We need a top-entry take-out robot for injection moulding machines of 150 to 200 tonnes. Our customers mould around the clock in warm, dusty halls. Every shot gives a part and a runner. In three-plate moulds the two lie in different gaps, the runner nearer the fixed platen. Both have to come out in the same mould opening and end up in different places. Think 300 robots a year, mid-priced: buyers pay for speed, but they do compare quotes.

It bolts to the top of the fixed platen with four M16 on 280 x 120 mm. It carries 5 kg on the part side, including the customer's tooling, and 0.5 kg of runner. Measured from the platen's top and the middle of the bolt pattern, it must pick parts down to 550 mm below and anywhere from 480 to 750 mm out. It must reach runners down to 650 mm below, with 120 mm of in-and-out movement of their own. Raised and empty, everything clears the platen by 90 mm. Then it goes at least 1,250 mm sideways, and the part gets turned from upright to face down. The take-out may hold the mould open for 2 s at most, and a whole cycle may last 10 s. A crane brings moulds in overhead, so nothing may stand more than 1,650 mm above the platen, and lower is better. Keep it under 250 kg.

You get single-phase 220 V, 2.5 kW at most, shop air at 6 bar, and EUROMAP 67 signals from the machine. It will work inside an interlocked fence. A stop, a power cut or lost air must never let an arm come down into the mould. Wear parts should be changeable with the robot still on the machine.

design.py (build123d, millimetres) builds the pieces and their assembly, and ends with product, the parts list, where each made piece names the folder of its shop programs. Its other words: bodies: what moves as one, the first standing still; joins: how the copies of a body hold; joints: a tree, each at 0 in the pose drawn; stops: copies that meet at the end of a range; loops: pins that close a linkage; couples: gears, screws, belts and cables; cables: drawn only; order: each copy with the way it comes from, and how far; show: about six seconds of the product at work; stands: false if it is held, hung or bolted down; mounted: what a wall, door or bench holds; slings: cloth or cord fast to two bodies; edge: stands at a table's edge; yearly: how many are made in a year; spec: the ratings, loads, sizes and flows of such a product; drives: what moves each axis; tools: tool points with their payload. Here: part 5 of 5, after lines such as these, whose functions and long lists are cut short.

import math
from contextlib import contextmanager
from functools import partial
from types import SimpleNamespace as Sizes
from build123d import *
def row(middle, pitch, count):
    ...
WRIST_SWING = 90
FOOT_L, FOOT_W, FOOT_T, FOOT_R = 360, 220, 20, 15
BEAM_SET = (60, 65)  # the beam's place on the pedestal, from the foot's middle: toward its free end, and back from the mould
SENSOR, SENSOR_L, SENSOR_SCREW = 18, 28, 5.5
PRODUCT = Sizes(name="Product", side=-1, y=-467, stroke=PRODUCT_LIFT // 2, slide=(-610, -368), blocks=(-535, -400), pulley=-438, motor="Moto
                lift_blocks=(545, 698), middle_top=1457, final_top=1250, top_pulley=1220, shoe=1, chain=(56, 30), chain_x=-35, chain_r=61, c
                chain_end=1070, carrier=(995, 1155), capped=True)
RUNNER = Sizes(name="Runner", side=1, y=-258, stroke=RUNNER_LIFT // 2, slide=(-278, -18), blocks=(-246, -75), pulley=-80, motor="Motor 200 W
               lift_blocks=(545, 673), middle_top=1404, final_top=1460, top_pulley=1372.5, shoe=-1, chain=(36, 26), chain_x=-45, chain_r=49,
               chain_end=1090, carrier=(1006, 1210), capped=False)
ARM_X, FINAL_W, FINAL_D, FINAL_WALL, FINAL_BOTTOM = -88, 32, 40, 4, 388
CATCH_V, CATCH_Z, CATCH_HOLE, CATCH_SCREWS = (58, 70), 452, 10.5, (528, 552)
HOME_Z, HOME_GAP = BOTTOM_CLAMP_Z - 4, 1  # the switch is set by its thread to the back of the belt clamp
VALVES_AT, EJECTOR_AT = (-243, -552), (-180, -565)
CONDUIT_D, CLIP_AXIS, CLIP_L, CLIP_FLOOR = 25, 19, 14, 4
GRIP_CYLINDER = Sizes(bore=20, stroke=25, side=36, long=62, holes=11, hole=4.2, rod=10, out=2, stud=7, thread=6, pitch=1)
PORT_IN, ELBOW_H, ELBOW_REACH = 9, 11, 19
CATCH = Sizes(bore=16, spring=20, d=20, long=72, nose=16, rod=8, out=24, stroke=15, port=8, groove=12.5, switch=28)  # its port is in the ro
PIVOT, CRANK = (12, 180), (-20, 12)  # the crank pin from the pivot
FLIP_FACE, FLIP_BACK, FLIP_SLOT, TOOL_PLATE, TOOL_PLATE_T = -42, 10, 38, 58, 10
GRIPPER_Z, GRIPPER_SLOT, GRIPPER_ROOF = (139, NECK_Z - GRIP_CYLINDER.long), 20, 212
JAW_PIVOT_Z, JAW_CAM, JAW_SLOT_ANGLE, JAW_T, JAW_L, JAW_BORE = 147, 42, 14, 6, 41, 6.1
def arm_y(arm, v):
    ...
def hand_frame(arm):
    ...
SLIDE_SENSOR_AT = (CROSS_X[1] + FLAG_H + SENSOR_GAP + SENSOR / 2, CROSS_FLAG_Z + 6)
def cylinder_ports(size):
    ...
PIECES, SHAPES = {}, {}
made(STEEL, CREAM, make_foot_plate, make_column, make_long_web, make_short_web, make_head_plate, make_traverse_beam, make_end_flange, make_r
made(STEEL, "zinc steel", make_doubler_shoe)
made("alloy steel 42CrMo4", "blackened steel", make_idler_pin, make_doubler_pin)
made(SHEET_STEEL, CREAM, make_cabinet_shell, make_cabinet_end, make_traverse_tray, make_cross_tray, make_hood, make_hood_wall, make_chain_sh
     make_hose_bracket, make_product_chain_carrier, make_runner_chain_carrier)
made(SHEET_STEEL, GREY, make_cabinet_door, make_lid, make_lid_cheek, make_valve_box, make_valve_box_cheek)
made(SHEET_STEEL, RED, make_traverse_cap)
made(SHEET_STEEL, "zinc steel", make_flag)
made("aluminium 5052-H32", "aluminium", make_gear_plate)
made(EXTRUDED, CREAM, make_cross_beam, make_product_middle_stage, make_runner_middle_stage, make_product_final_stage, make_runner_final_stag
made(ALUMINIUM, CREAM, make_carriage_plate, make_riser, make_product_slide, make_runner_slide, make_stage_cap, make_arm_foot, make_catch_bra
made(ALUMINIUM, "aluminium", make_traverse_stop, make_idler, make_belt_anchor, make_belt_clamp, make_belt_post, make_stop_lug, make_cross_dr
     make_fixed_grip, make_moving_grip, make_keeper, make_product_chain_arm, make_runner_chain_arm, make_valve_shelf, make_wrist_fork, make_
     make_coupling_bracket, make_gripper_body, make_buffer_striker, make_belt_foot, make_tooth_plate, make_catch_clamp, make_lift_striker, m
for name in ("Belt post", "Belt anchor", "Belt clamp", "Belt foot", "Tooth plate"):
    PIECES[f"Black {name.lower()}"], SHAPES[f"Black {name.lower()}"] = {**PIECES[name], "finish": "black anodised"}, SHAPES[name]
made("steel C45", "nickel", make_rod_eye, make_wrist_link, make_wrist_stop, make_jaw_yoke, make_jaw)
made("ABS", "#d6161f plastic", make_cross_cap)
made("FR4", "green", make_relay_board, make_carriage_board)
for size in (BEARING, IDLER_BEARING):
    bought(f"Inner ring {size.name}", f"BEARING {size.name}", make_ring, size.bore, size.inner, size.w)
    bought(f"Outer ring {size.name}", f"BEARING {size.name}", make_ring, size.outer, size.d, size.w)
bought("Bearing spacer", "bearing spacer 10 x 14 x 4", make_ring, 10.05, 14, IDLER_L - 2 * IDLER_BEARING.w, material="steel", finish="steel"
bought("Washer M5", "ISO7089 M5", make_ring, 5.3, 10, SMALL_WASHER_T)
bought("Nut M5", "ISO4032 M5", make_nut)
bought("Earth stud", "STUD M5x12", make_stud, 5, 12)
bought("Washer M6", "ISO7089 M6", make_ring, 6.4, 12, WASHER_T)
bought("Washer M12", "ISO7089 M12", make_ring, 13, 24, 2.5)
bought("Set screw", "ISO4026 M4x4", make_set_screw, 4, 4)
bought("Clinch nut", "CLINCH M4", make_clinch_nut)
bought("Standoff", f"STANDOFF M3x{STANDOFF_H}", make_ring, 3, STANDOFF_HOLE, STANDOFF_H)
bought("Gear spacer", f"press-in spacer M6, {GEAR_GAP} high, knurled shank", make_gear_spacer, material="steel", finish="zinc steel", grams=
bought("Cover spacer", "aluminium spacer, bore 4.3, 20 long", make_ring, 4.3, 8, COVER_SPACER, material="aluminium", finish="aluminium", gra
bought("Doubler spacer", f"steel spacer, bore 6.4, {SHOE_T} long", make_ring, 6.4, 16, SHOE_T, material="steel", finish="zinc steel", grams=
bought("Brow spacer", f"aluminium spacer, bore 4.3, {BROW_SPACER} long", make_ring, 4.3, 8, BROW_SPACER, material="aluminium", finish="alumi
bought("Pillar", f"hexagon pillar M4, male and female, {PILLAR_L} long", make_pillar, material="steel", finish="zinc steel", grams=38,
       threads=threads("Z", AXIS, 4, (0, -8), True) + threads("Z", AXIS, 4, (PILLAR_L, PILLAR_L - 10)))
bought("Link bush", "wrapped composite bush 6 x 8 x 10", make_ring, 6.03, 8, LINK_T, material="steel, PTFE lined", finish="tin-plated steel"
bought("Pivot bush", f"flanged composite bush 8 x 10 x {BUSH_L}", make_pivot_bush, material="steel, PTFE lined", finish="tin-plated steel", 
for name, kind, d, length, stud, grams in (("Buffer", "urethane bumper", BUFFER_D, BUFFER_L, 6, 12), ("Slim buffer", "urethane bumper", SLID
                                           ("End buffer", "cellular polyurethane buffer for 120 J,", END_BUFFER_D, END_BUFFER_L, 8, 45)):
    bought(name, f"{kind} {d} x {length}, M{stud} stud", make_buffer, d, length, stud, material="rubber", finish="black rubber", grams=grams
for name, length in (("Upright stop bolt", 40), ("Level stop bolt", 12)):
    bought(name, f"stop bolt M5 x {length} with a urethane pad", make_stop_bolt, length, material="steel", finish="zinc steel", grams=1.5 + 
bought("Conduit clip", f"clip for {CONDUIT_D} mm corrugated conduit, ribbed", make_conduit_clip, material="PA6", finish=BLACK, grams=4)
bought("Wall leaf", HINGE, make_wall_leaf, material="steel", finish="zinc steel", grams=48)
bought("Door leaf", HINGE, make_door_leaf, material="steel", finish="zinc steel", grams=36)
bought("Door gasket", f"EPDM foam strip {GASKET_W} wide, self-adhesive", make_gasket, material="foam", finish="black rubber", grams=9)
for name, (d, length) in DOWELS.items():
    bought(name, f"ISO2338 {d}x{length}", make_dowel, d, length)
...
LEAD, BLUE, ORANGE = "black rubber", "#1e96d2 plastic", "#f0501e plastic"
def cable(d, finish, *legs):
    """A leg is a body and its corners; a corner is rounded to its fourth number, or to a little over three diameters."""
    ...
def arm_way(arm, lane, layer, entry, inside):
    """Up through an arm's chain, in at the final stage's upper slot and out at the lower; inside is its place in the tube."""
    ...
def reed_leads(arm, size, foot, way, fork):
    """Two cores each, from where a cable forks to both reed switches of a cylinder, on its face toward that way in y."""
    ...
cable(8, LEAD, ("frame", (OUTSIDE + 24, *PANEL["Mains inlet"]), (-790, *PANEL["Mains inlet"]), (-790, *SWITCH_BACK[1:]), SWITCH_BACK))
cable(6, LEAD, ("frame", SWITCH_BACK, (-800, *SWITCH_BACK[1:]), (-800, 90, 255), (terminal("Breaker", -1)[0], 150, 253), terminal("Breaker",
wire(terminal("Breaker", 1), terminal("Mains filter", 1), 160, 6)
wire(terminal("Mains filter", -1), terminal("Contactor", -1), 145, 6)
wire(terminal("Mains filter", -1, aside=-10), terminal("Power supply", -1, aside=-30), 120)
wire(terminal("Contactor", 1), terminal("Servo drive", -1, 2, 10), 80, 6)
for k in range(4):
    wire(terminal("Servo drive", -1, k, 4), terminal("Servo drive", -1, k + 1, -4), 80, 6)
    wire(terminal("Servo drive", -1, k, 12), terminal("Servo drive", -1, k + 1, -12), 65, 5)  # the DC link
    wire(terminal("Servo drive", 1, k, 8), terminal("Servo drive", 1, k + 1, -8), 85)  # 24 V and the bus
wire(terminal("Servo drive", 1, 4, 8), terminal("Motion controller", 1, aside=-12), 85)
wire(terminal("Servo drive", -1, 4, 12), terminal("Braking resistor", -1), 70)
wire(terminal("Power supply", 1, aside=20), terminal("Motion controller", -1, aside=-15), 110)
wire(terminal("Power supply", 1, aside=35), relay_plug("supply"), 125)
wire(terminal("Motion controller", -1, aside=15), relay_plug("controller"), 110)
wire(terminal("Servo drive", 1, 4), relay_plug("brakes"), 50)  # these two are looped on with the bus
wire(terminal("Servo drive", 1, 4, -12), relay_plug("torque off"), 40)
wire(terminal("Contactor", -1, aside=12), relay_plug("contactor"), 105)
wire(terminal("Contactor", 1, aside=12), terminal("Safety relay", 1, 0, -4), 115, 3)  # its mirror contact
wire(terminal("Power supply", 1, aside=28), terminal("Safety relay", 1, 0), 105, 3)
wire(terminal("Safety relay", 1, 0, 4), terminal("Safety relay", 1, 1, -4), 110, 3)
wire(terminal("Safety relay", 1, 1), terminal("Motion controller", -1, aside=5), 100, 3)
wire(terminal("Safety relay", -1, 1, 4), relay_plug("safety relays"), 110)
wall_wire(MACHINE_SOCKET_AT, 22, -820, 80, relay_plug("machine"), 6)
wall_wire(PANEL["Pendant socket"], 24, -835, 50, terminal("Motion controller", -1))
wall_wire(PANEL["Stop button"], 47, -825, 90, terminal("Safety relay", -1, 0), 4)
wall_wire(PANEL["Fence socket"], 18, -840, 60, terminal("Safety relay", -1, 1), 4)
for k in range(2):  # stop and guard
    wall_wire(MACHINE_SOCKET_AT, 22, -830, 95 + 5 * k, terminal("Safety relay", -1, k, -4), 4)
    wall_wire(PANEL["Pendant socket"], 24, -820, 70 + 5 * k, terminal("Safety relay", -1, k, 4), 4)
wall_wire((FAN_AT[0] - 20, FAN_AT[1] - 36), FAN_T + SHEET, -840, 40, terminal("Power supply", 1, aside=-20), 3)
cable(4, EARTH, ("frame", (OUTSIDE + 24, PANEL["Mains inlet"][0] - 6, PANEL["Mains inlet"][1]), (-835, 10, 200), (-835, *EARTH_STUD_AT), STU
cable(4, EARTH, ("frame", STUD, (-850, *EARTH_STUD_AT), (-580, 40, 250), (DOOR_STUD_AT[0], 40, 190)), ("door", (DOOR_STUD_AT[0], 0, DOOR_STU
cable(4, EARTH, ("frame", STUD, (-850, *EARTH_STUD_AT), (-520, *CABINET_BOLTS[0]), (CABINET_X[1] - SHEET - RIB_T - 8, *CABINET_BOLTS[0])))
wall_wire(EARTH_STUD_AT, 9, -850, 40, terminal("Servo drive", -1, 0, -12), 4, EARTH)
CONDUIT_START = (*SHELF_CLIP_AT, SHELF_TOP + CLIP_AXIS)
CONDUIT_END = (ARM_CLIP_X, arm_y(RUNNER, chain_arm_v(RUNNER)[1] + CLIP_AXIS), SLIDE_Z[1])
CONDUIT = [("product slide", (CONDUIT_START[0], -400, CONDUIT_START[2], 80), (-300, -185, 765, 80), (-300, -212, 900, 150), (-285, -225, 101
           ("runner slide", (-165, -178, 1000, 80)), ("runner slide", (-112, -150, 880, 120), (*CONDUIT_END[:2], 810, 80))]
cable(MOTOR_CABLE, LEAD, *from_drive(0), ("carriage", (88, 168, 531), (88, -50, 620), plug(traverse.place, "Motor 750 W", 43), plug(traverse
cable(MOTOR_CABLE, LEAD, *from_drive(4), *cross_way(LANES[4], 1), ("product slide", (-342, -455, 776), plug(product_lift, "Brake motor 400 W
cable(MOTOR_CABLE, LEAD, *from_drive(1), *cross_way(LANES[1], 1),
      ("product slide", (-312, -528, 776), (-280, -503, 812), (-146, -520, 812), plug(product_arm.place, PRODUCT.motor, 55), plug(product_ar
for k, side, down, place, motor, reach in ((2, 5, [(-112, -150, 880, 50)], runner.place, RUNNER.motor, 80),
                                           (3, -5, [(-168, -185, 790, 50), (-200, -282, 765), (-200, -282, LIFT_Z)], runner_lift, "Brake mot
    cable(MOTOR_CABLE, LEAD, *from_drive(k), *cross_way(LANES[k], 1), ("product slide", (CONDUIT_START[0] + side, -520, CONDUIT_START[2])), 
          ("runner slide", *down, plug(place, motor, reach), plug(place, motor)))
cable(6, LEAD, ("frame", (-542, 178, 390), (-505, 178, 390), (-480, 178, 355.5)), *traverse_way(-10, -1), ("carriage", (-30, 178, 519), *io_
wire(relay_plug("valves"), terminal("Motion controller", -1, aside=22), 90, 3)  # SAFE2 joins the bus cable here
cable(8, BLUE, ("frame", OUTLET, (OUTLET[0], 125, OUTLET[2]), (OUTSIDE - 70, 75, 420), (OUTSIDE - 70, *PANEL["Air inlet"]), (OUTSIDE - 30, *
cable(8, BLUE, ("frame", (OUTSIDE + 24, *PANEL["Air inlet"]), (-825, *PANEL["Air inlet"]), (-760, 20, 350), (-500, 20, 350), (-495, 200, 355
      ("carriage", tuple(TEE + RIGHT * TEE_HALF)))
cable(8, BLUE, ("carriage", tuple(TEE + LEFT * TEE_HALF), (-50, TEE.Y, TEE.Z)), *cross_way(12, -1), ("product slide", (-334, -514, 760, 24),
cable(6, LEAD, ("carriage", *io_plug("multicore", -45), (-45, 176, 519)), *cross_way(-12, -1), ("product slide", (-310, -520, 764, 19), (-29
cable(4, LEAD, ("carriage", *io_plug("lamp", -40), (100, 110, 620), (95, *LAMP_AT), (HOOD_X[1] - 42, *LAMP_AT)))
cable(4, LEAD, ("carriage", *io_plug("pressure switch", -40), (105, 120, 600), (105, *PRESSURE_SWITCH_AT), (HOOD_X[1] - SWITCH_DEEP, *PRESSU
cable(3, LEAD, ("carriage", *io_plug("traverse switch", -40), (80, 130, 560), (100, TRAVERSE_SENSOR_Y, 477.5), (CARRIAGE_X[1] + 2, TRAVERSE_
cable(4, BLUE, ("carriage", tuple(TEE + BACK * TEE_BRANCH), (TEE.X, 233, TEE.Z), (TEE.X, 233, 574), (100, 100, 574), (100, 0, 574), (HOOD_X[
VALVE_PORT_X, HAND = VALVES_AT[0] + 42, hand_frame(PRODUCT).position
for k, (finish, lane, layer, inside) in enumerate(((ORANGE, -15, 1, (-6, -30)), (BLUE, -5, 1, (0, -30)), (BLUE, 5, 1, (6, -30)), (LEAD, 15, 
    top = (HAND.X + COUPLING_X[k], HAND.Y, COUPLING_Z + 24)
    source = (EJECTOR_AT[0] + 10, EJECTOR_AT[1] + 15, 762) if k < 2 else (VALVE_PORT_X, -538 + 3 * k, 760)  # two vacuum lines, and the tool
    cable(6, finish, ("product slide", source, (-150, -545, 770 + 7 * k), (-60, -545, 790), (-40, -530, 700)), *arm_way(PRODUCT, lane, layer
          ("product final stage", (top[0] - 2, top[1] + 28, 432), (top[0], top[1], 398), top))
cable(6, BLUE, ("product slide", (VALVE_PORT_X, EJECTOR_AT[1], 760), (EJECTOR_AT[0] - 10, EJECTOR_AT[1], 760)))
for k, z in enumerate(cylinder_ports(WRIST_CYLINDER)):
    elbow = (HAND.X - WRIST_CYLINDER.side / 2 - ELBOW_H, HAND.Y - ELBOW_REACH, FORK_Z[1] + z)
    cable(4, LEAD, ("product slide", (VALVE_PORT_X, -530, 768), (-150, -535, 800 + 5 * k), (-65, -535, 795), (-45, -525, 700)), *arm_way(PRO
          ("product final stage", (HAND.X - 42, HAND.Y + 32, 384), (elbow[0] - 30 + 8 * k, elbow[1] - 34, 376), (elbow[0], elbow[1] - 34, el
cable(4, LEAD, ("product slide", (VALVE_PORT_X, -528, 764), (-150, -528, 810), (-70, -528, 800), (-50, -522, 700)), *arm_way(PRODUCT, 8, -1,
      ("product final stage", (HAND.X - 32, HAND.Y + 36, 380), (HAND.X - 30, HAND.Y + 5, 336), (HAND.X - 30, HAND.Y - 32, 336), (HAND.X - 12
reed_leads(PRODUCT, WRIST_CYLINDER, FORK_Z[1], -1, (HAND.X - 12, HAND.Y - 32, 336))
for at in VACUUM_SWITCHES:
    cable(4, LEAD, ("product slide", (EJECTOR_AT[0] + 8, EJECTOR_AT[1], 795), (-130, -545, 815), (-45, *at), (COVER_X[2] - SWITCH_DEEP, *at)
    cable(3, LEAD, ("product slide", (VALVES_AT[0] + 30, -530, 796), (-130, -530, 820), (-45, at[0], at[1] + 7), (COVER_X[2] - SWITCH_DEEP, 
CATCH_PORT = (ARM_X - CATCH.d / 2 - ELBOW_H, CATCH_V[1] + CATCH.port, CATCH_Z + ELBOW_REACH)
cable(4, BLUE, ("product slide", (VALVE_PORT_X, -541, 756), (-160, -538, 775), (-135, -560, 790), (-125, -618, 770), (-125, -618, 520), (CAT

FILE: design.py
cable(3, LEAD, ("product slide", (VALVE_PORT_X, -540, 765), (-135, -555, 796), (-100, -618, 770), (-90, -618, 560), (ARM_X, -580, HOME_Z), (ARM_X, arm_y(PRODUCT, CATCH_V[1] + 16), HOME_Z)))
CATCH_SWITCH = (ARM_X + CATCH.groove + 2, CATCH_V[1] + CATCH.switch + 8, CATCH_Z)
cable(3, LEAD, ("product slide", (VALVE_PORT_X, -544, 765), (-135, -560, 800), (-90, -620, 770), (-62, -620, 560), (-60, arm_y(PRODUCT, CATCH_SWITCH[1]), CATCH_Z), (CATCH_SWITCH[0], arm_y(PRODUCT, CATCH_SWITCH[1]), CATCH_Z)))
cable(3, LEAD, ("product slide", (VALVE_PORT_X, -535, 765), (-143, -550, 790), (-144, -618, 775), (-144, -618, SLIDE_SENSOR_AT[1] + SENSOR_L / 2)))

# over to the runner slide and down its arm
HAND = hand_frame(RUNNER).position
for k, finish in enumerate((LEAD, BLUE, BLUE, LEAD)):  # the gripper's two hoses, the catch's, and the switches' cable
    cable(4, finish, ("product slide", (VALVES_AT[0] - 42, -540 + 4 * k, 764), (CONDUIT_START[0], -540 + 4 * k, CONDUIT_START[2]), CONDUIT_START))
cable(CONDUIT_D, LEAD, ("product slide", CONDUIT_START), *CONDUIT, ("runner slide", CONDUIT_END))
for k, (finish, z) in enumerate(zip((LEAD, BLUE), cylinder_ports(GRIP_CYLINDER))):
    elbow = (HAND.X + GRIP_CYLINDER.side / 2 + ELBOW_H, HAND.Y - ELBOW_REACH, GRIPPER_Z[1] + z)
    cable(4, finish, ("runner slide", CONDUIT_END, (-66, -132, 684)), *arm_way(RUNNER, -8 + 8 * k, 1, 8 * k, (-4 + 8 * k, -28)),
          ("runner final stage", (HAND.X - 4 + 8 * k, -326, 340), (elbow[0], elbow[1] - 22, elbow[2]), elbow))
cable(4, LEAD, ("runner slide", CONDUIT_END, (-66, -132, 684)), *arm_way(RUNNER, 8, 1, -8, (0, -18)), ("runner final stage", (HAND.X - 12, -326, 330), (HAND.X - 30, HAND.Y, 290), (HAND.X - 30, HAND.Y + 27, 255), (HAND.X - 12, HAND.Y + 27, 255)))
reed_leads(RUNNER, GRIP_CYLINDER, GRIPPER_Z[1], 1, (HAND.X - 12, HAND.Y + 27, 255))
cable(4, BLUE, ("runner slide", CONDUIT_END, (-92, -126, 700), (-92, -126, 600), (CATCH_PORT[0], arm_y(RUNNER, CATCH_PORT[1]), 500), (CATCH_PORT[0], arm_y(RUNNER, CATCH_PORT[1]), CATCH_PORT[2])))
cable(3, LEAD, ("runner slide", CONDUIT_END, (-85, -126, 700), (-85, -126, 560), (ARM_X, -150, HOME_Z), (ARM_X, arm_y(RUNNER, CATCH_V[1] + 16), HOME_Z)))
cable(3, LEAD, ("runner slide", CONDUIT_END, (-78, -126, 700), (-62, -130, 560), (-60, arm_y(RUNNER, CATCH_SWITCH[1]), CATCH_Z), (CATCH_SWITCH[0], arm_y(RUNNER, CATCH_SWITCH[1]), CATCH_Z)))
cable(3, LEAD, ("runner slide", CONDUIT_END, (-90, -125, 715), (-125, -100, 700), (-132, -9, 640), (-144, -9, 590), (-144, -9, SLIDE_SENSOR_AT[1] + SENSOR_L / 2)))
cable(8, BLUE, ("runner middle stage", (-64, -233, 665), (-64, -233, 1170)))  # a spare air line, tied along the middle stage; its ends are not drawn
for z in row(850, 170, 3):
    cable(10, LEAD, ("runner middle stage", (-63, -233, z - 2), (-63, -233, z + 2)))  # its ties


if __name__ == "__main__":
    assembly = Compound(children=[
        *copies("Foot plate"),  # Foot plate
        *copies("Column"),  # Column
        *copies("Long web"),  # Long web
        *copies("Short web"),  # Short web
        *copies("Head plate"),  # Head plate
        *copies("Traverse beam"),  # Traverse beam
        *copies("End flange"),  # End flange
        *copies("Flag"),  # Flag
        *copies("Traverse tray"),  # Traverse tray
        *copies("Cabinet shell"),  # Cabinet shell
        *copies("Cabinet rib"),  # Cabinet rib
        *copies("Cabinet end"),  # Cabinet end
        *copies("Gear plate"),  # Gear plate
        *copies("Relay board"),  # Relay board
        *copies("Cabinet door"),  # Cabinet door
        *copies("Carriage plate"),  # Carriage plate
        *copies("Riser"),  # Riser
        *copies("Cross beam"),  # Cross beam
        *copies("Stop lug"),  # Stop lug
        *copies("Cross tray"),  # Cross tray
        *copies("Idler pin"),  # Idler pin
        *copies("Idler"),  # Idler
        *copies("Buffer striker"),  # Buffer striker
        *copies("Root bracket"),  # Root bracket
        *copies("Belt foot"),  # Belt foot
        *copies("Tooth plate"),  # Tooth plate
        *copies("Belt anchor"),  # Belt anchor
        *copies("Belt clamp"),  # Belt clamp
        *copies("Belt post"),  # Belt post
        *copies("Traverse stop"),  # Traverse stop
        *copies("Traverse cap"),  # Traverse cap
        *copies("Runner slide"),  # Runner slide
        *copies("Cross drive plate"),  # Cross drive plate
        *copies("Lift striker"),  # Lift striker
        *copies("Runner middle stage"),  # Runner middle stage
        *copies("Drop stop"),  # Drop stop
        *copies("Runner final stage"),  # Runner final stage
        *copies("Drop dog"),  # Drop dog
        *copies("Stage cap"),  # Stage cap
        *copies("Doubler shoe"),  # Doubler shoe
        *copies("Doubler pin"),  # Doubler pin
        *copies("Keeper"),  # Keeper
        *copies("Fixed grip"),  # Fixed grip
        *copies("Moving grip"),  # Moving grip
        *copies("Lift drive plate"),  # Lift drive plate
        *copies("Catch clamp"),  # Catch clamp
        *copies("Catch bracket"),  # Catch bracket
        *copies("Jaw yoke"),  # Jaw yoke
        *copies("Gripper body"),  # Gripper body
        *copies("Jaw"),  # Jaw
        *copies("Gripper neck"),  # Gripper neck
        *copies("Gripper bar"),  # Gripper bar
        *copies("Arm foot"),  # Arm foot
        *copies("Runner chain arm"),  # Runner chain arm
        *copies("Runner chain carrier"),  # Runner chain carrier
        *copies("Hose bracket"),  # Hose bracket
        *copies("Runner cover"),  # Runner cover
        *copies("Product slide"),  # Product slide
        *copies("Product middle stage"),  # Product middle stage
        *copies("Product final stage"),  # Product final stage
        *copies("Rod eye"),  # Rod eye
        *copies("Wrist fork"),  # Wrist fork
        *copies("Wrist link"),  # Wrist link
        *copies("Flip block"),  # Flip block
        *copies("Wrist stop"),  # Wrist stop
        *copies("Tool plate"),  # Tool plate
        *copies("Coupling bracket"),  # Coupling bracket
        *copies("Product chain arm"),  # Product chain arm
        *copies("Product chain carrier"),  # Product chain carrier
        *copies("Valve shelf"),  # Valve shelf
        *copies("Valve box"),  # Valve box
        *copies("Valve box cheek"),  # Valve box cheek
        *copies("Product cover"),  # Product cover
        *copies("Black belt foot"),  # Black belt foot
        *copies("Black tooth plate"),  # Black tooth plate
        *copies("Black belt anchor"),  # Black belt anchor
        *copies("Black belt clamp"),  # Black belt clamp
        *copies("Black belt post"),  # Black belt post
        *copies("Cross cap"),  # Cross cap
        *copies("Chain shelf"),  # Chain shelf
        *copies("Hood wall"),  # Hood wall
        *copies("Carriage board"),  # Carriage board
        *copies("Hood"),  # Hood
        *copies("Lid"),  # Lid
        *copies("Lid cheek"),  # Lid cheek
        *copies("Washer M12"),  # Washer M12
        *copies("Traverse rail"),  # Traverse rail
        *copies("Traverse block"),  # Traverse block
        *copies("Chain end 56"),  # Chain end 56
        *copies("Clinch nut"),  # Clinch nut
        *copies("Earth stud"),  # Earth stud
        *copies("Washer M5"),  # Washer M5
        *copies("Nut M5"),  # Nut M5
        *copies("Cabinet bush"),  # Cabinet bush
        *copies("Regulator"),  # Regulator
        *copies("Gear spacer"),  # Gear spacer
        *copies("Standoff"),  # Standoff
        *copies("Servo drive"),  # Servo drive
        *copies("Motion controller"),  # Motion controller
        *copies("Braking resistor"),  # Braking resistor
        *copies("Breaker"),  # Breaker
        *copies("Mains filter"),  # Mains filter
        *copies("Contactor"),  # Contactor
        *copies("Power supply"),  # Power supply
        *copies("Safety relay"),  # Safety relay
        *copies("Fan"),  # Fan
        *copies("Filter"),  # Filter
        *copies("Mains inlet"),  # Mains inlet
        *copies("Panel nut"),  # Panel nut
        *copies("Main switch"),  # Main switch
        *copies("Fence socket"),  # Fence socket
        *copies("Pendant socket"),  # Pendant socket
        *copies("Air inlet"),  # Air inlet
        *copies("Stop button"),  # Stop button
        *copies("Machine socket"),  # Machine socket
        *copies("Door gasket"),  # Door gasket
        *copies("Door handle"),  # Door handle
        *copies("Lock barrel"),  # Lock barrel
        *copies("Lock cam"),  # Lock cam
        *copies("Door leaf"),  # Door leaf
        *copies("Wall leaf"),  # Wall leaf
        *copies("Root pin"),  # Root pin
        *copies("Cross rail"),  # Cross rail
        *copies("Buffer"),  # Buffer
        *copies("Reducer output 80"),  # Reducer output 80
        *copies("Reducer input 80"),  # Reducer input 80
        *copies("Reducer 80"),  # Reducer 80
        *copies("Pulley 30"),  # Pulley 30
        *copies("Set screw"),  # Set screw
        *copies("Inner ring 6200"),  # Inner ring 6200
        *copies("Outer ring 6200"),  # Outer ring 6200
        *copies("Bearing spacer"),  # Bearing spacer
        *copies("Washer M6"),  # Washer M6
        *copies("Motor 750 W"),  # Motor 750 W
        *copies("Motor 750 W rotor"),  # Motor 750 W rotor
        *copies("Traverse belt"),  # Traverse belt
        *copies("Belt loop 80"),  # Belt loop 80
        *copies("End buffer"),  # End buffer
        *copies("Guide block"),  # Guide block
        *copies("Proximity switch"),  # Proximity switch
        *copies("Lift rail"),  # Lift rail
        *copies("Mini block"),  # Mini block
        *copies("Final rail"),  # Final rail
        *copies("Slim buffer"),  # Slim buffer
        *copies("Doubler spacer"),  # Doubler spacer
        *copies("Doubler pulley"),  # Doubler pulley
        *copies("Inner ring 6900"),  # Inner ring 6900
        *copies("Outer ring 6900"),  # Outer ring 6900
        *copies("Runner doubling belt"),  # Runner doubling belt
        *copies("Reducer output 60"),  # Reducer output 60
        *copies("Reducer input 60"),  # Reducer input 60
        *copies("Reducer 60"),  # Reducer 60
        *copies("Pulley 24"),  # Pulley 24
        *copies("Brake motor 400 W"),  # Brake motor 400 W
        *copies("Brake motor 400 W rotor"),  # Brake motor 400 W rotor
        *copies("Runner lift belt"),  # Runner lift belt
        *copies("Belt loop 60"),  # Belt loop 60
        *copies("Catch cylinder"),  # Catch cylinder
        *copies("Catch rod"),  # Catch rod
        *copies("Elbow"),  # Elbow
        *copies("Reed switch"),  # Reed switch
        *copies("Home switch"),  # Home switch
        *copies("Motor 200 W"),  # Motor 200 W
        *copies("Motor 200 W rotor"),  # Motor 200 W rotor
        *copies("Grip cylinder"),  # Grip cylinder
        *copies("Grip cylinder rod"),  # Grip cylinder rod
        *copies("Yoke pin"),  # Yoke pin
        *copies("Jaw pin"),  # Jaw pin
        *copies("Chain end 36"),  # Chain end 36
        *copies("Runner chain"),  # Runner chain
        *copies("Conduit clip"),  # Conduit clip
        *copies("Pillar"),  # Pillar
        *copies("Product doubling belt"),  # Product doubling belt
        *copies("Product lift belt"),  # Product lift belt
        *copies("Motor 400 W"),  # Motor 400 W
        *copies("Motor 400 W rotor"),  # Motor 400 W rotor
        *copies("Wrist cylinder"),  # Wrist cylinder
        *copies("Wrist cylinder rod"),  # Wrist cylinder rod
        *copies("Upright stop bolt"),  # Upright stop bolt
        *copies("Link bush"),  # Link bush
        *copies("Pivot bush"),  # Pivot bush
        *copies("Crank pin"),  # Crank pin
        *copies("Tool pin"),  # Tool pin
        *copies("Eye pin"),  # Eye pin
        *copies("Pivot pin"),  # Pivot pin
        *copies("Level stop bolt"),  # Level stop bolt
        *copies("Coupling"),  # Coupling
        *copies("Orange plug"),  # Orange plug
        *copies("Blue plug"),  # Blue plug
        *copies("Black plug"),  # Black plug
        *copies("Product chain"),  # Product chain
        *copies("Valve manifold"),  # Valve manifold
        *copies("Ejector"),  # Ejector
        *copies("Cover spacer"),  # Cover spacer
        *copies("Brow spacer"),  # Brow spacer
        *copies("Vacuum switch"),  # Vacuum switch
        *copies("Cross belt"),  # Cross belt
        *copies("Cross chain"),  # Cross chain
        *copies("Hose tee"),  # Hose tee
        *copies("Hood bush"),  # Hood bush
        *copies("Lamp"),  # Lamp
        *copies("Pressure switch"),  # Pressure switch
        *copies("Traverse chain"),  # Traverse chain
        *copies("Screw M12x20"),  # Screw M12x20
        *copies("Screw M10x30"),  # Screw M10x30
        *copies("Screw M5x16"),  # Screw M5x16
        *copies("Button screw M4x8"),  # Button screw M4x8
        *copies("Screw M4x6"),  # Screw M4x6
        *copies("Button screw M5x10"),  # Button screw M5x10
        *copies("Screw M8x20"),  # Screw M8x20
        *copies("Button screw M3x6"),  # Button screw M3x6
        *copies("Screw M4x8"),  # Screw M4x8
        *copies("Button screw M6x12"),  # Button screw M6x12
        *copies("Button screw M4x16"),  # Button screw M4x16
        *copies("Button screw M4x10"),  # Button screw M4x10
        *copies("Button screw M5x12"),  # Button screw M5x12
        *copies("Screw M4x16"),  # Screw M4x16
        *copies("Screw M4x20"),  # Screw M4x20
        *copies("Screw M8x30"),  # Screw M8x30
        *copies("Screw M6x20"),  # Screw M6x20
        *copies("Button screw M6x40"),  # Button screw M6x40
        *copies("Screw M6x30"),  # Screw M6x30
        *copies("Screw M5x20"),  # Screw M5x20
        *copies("Screw M8x25"),  # Screw M8x25
        *copies("Screw M8x45"),  # Screw M8x45
        *copies("Screw M5x35"),  # Screw M5x35
        *copies("Screw M4x12"),  # Screw M4x12
        *copies("Screw M3x25"),  # Screw M3x25
        *copies("Screw M3x6"),  # Screw M3x6
        *copies("Button screw M5x16"),  # Button screw M5x16
        *copies("Screw M3x10"),  # Screw M3x10
        *copies("Screw M3x12"),  # Screw M3x12
        *copies("Button screw M6x30"),  # Button screw M6x30
        *copies("Button screw M6x25"),  # Button screw M6x25
        *copies("Screw M4x35"),  # Screw M4x35
        *copies("Screw M4x30"),  # Screw M4x30
        *copies("Screw M5x12"),  # Screw M5x12
        *copies("Screw M6x16"),  # Screw M6x16
        *copies("Screw M5x45"),  # Screw M5x45
        *copies("Screw M4x90"),  # Screw M4x90
        *copies("Screw M5x30"),  # Screw M5x30
        *copies("Screw M5x25"),  # Screw M5x25
        *copies("Button screw M4x6"),  # Button screw M4x6
        *copies("Button screw M5x30"),  # Button screw M5x30
        *copies("Screw M5x100"),  # Screw M5x100
        *copies("Screw M4x25"),  # Screw M4x25
        *copies("Button screw M4x30"),  # Button screw M4x30
        *copies("Screw M5x10"),  # Screw M5x10
    ])

product = {
    "name": "Top-entry take-out robot with two telescopic arms",
    "yearly": 300,
    "pieces": PIECES,
    "bodies": BODIES,
    "joins": JOINS,
    "joints": JOINTS,
    "stops": STOPS,
    "loops": LOOPS,
    "couples": COUPLES,
    "slings": SLINGS,
    "drives": DRIVES,
    "tools": [{"on": "Tool plate-1", "at": numbers((hand_frame(PRODUCT) * Pos(0, PIVOT[0] + FLIP_FACE - TOOL_PLATE_T, PIVOT[1])).position), "payload_kg": 5},
              {"on": "Gripper body-1", "at": numbers((hand_frame(RUNNER) * Pos(0, 0, JAW_PIVOT_Z - JAW_L)).position), "payload_kg": 0.5}],
    "cables": CABLES,
    "order": ORDER,
    "show": [
        {"move": {"product lift": 300, "runner lift": 300, "grip": GRIP_CYLINDER.stroke}, "seconds": 0.9},
        {"move": {"product cross": -140, "runner cross": -90}, "seconds": 0.5},
        {"move": {"grip": 0}, "seconds": 0.2},
        {"move": {"product cross": -30, "runner cross": -20}, "seconds": 0.4},
        {"move": {"product lift": 0, "runner lift": 0}, "seconds": 0.7},
        {"move": {"traverse": 720, "wrist": WRIST_SWING}, "seconds": 1.1},
        {"move": {"product lift": 220, "grip": GRIP_CYLINDER.stroke}, "seconds": 0.7},
        {"move": {"product lift": 0, "grip": 0}, "seconds": 0.5},
        {"move": {"traverse": 0, "wrist": 0, "product cross": 0, "runner cross": 0}, "seconds": 1.1},
    ],
    "stands": False,
    "mounted": ["Foot plate-1"],  # by four M16 bolts of the moulding machine
    "edge": [0, -1, FOOT_W / 2 + 5 + BEAM_SET[1]],
    "spec": {"grams": 242000, "volts": 220, "watts": 2500},
}
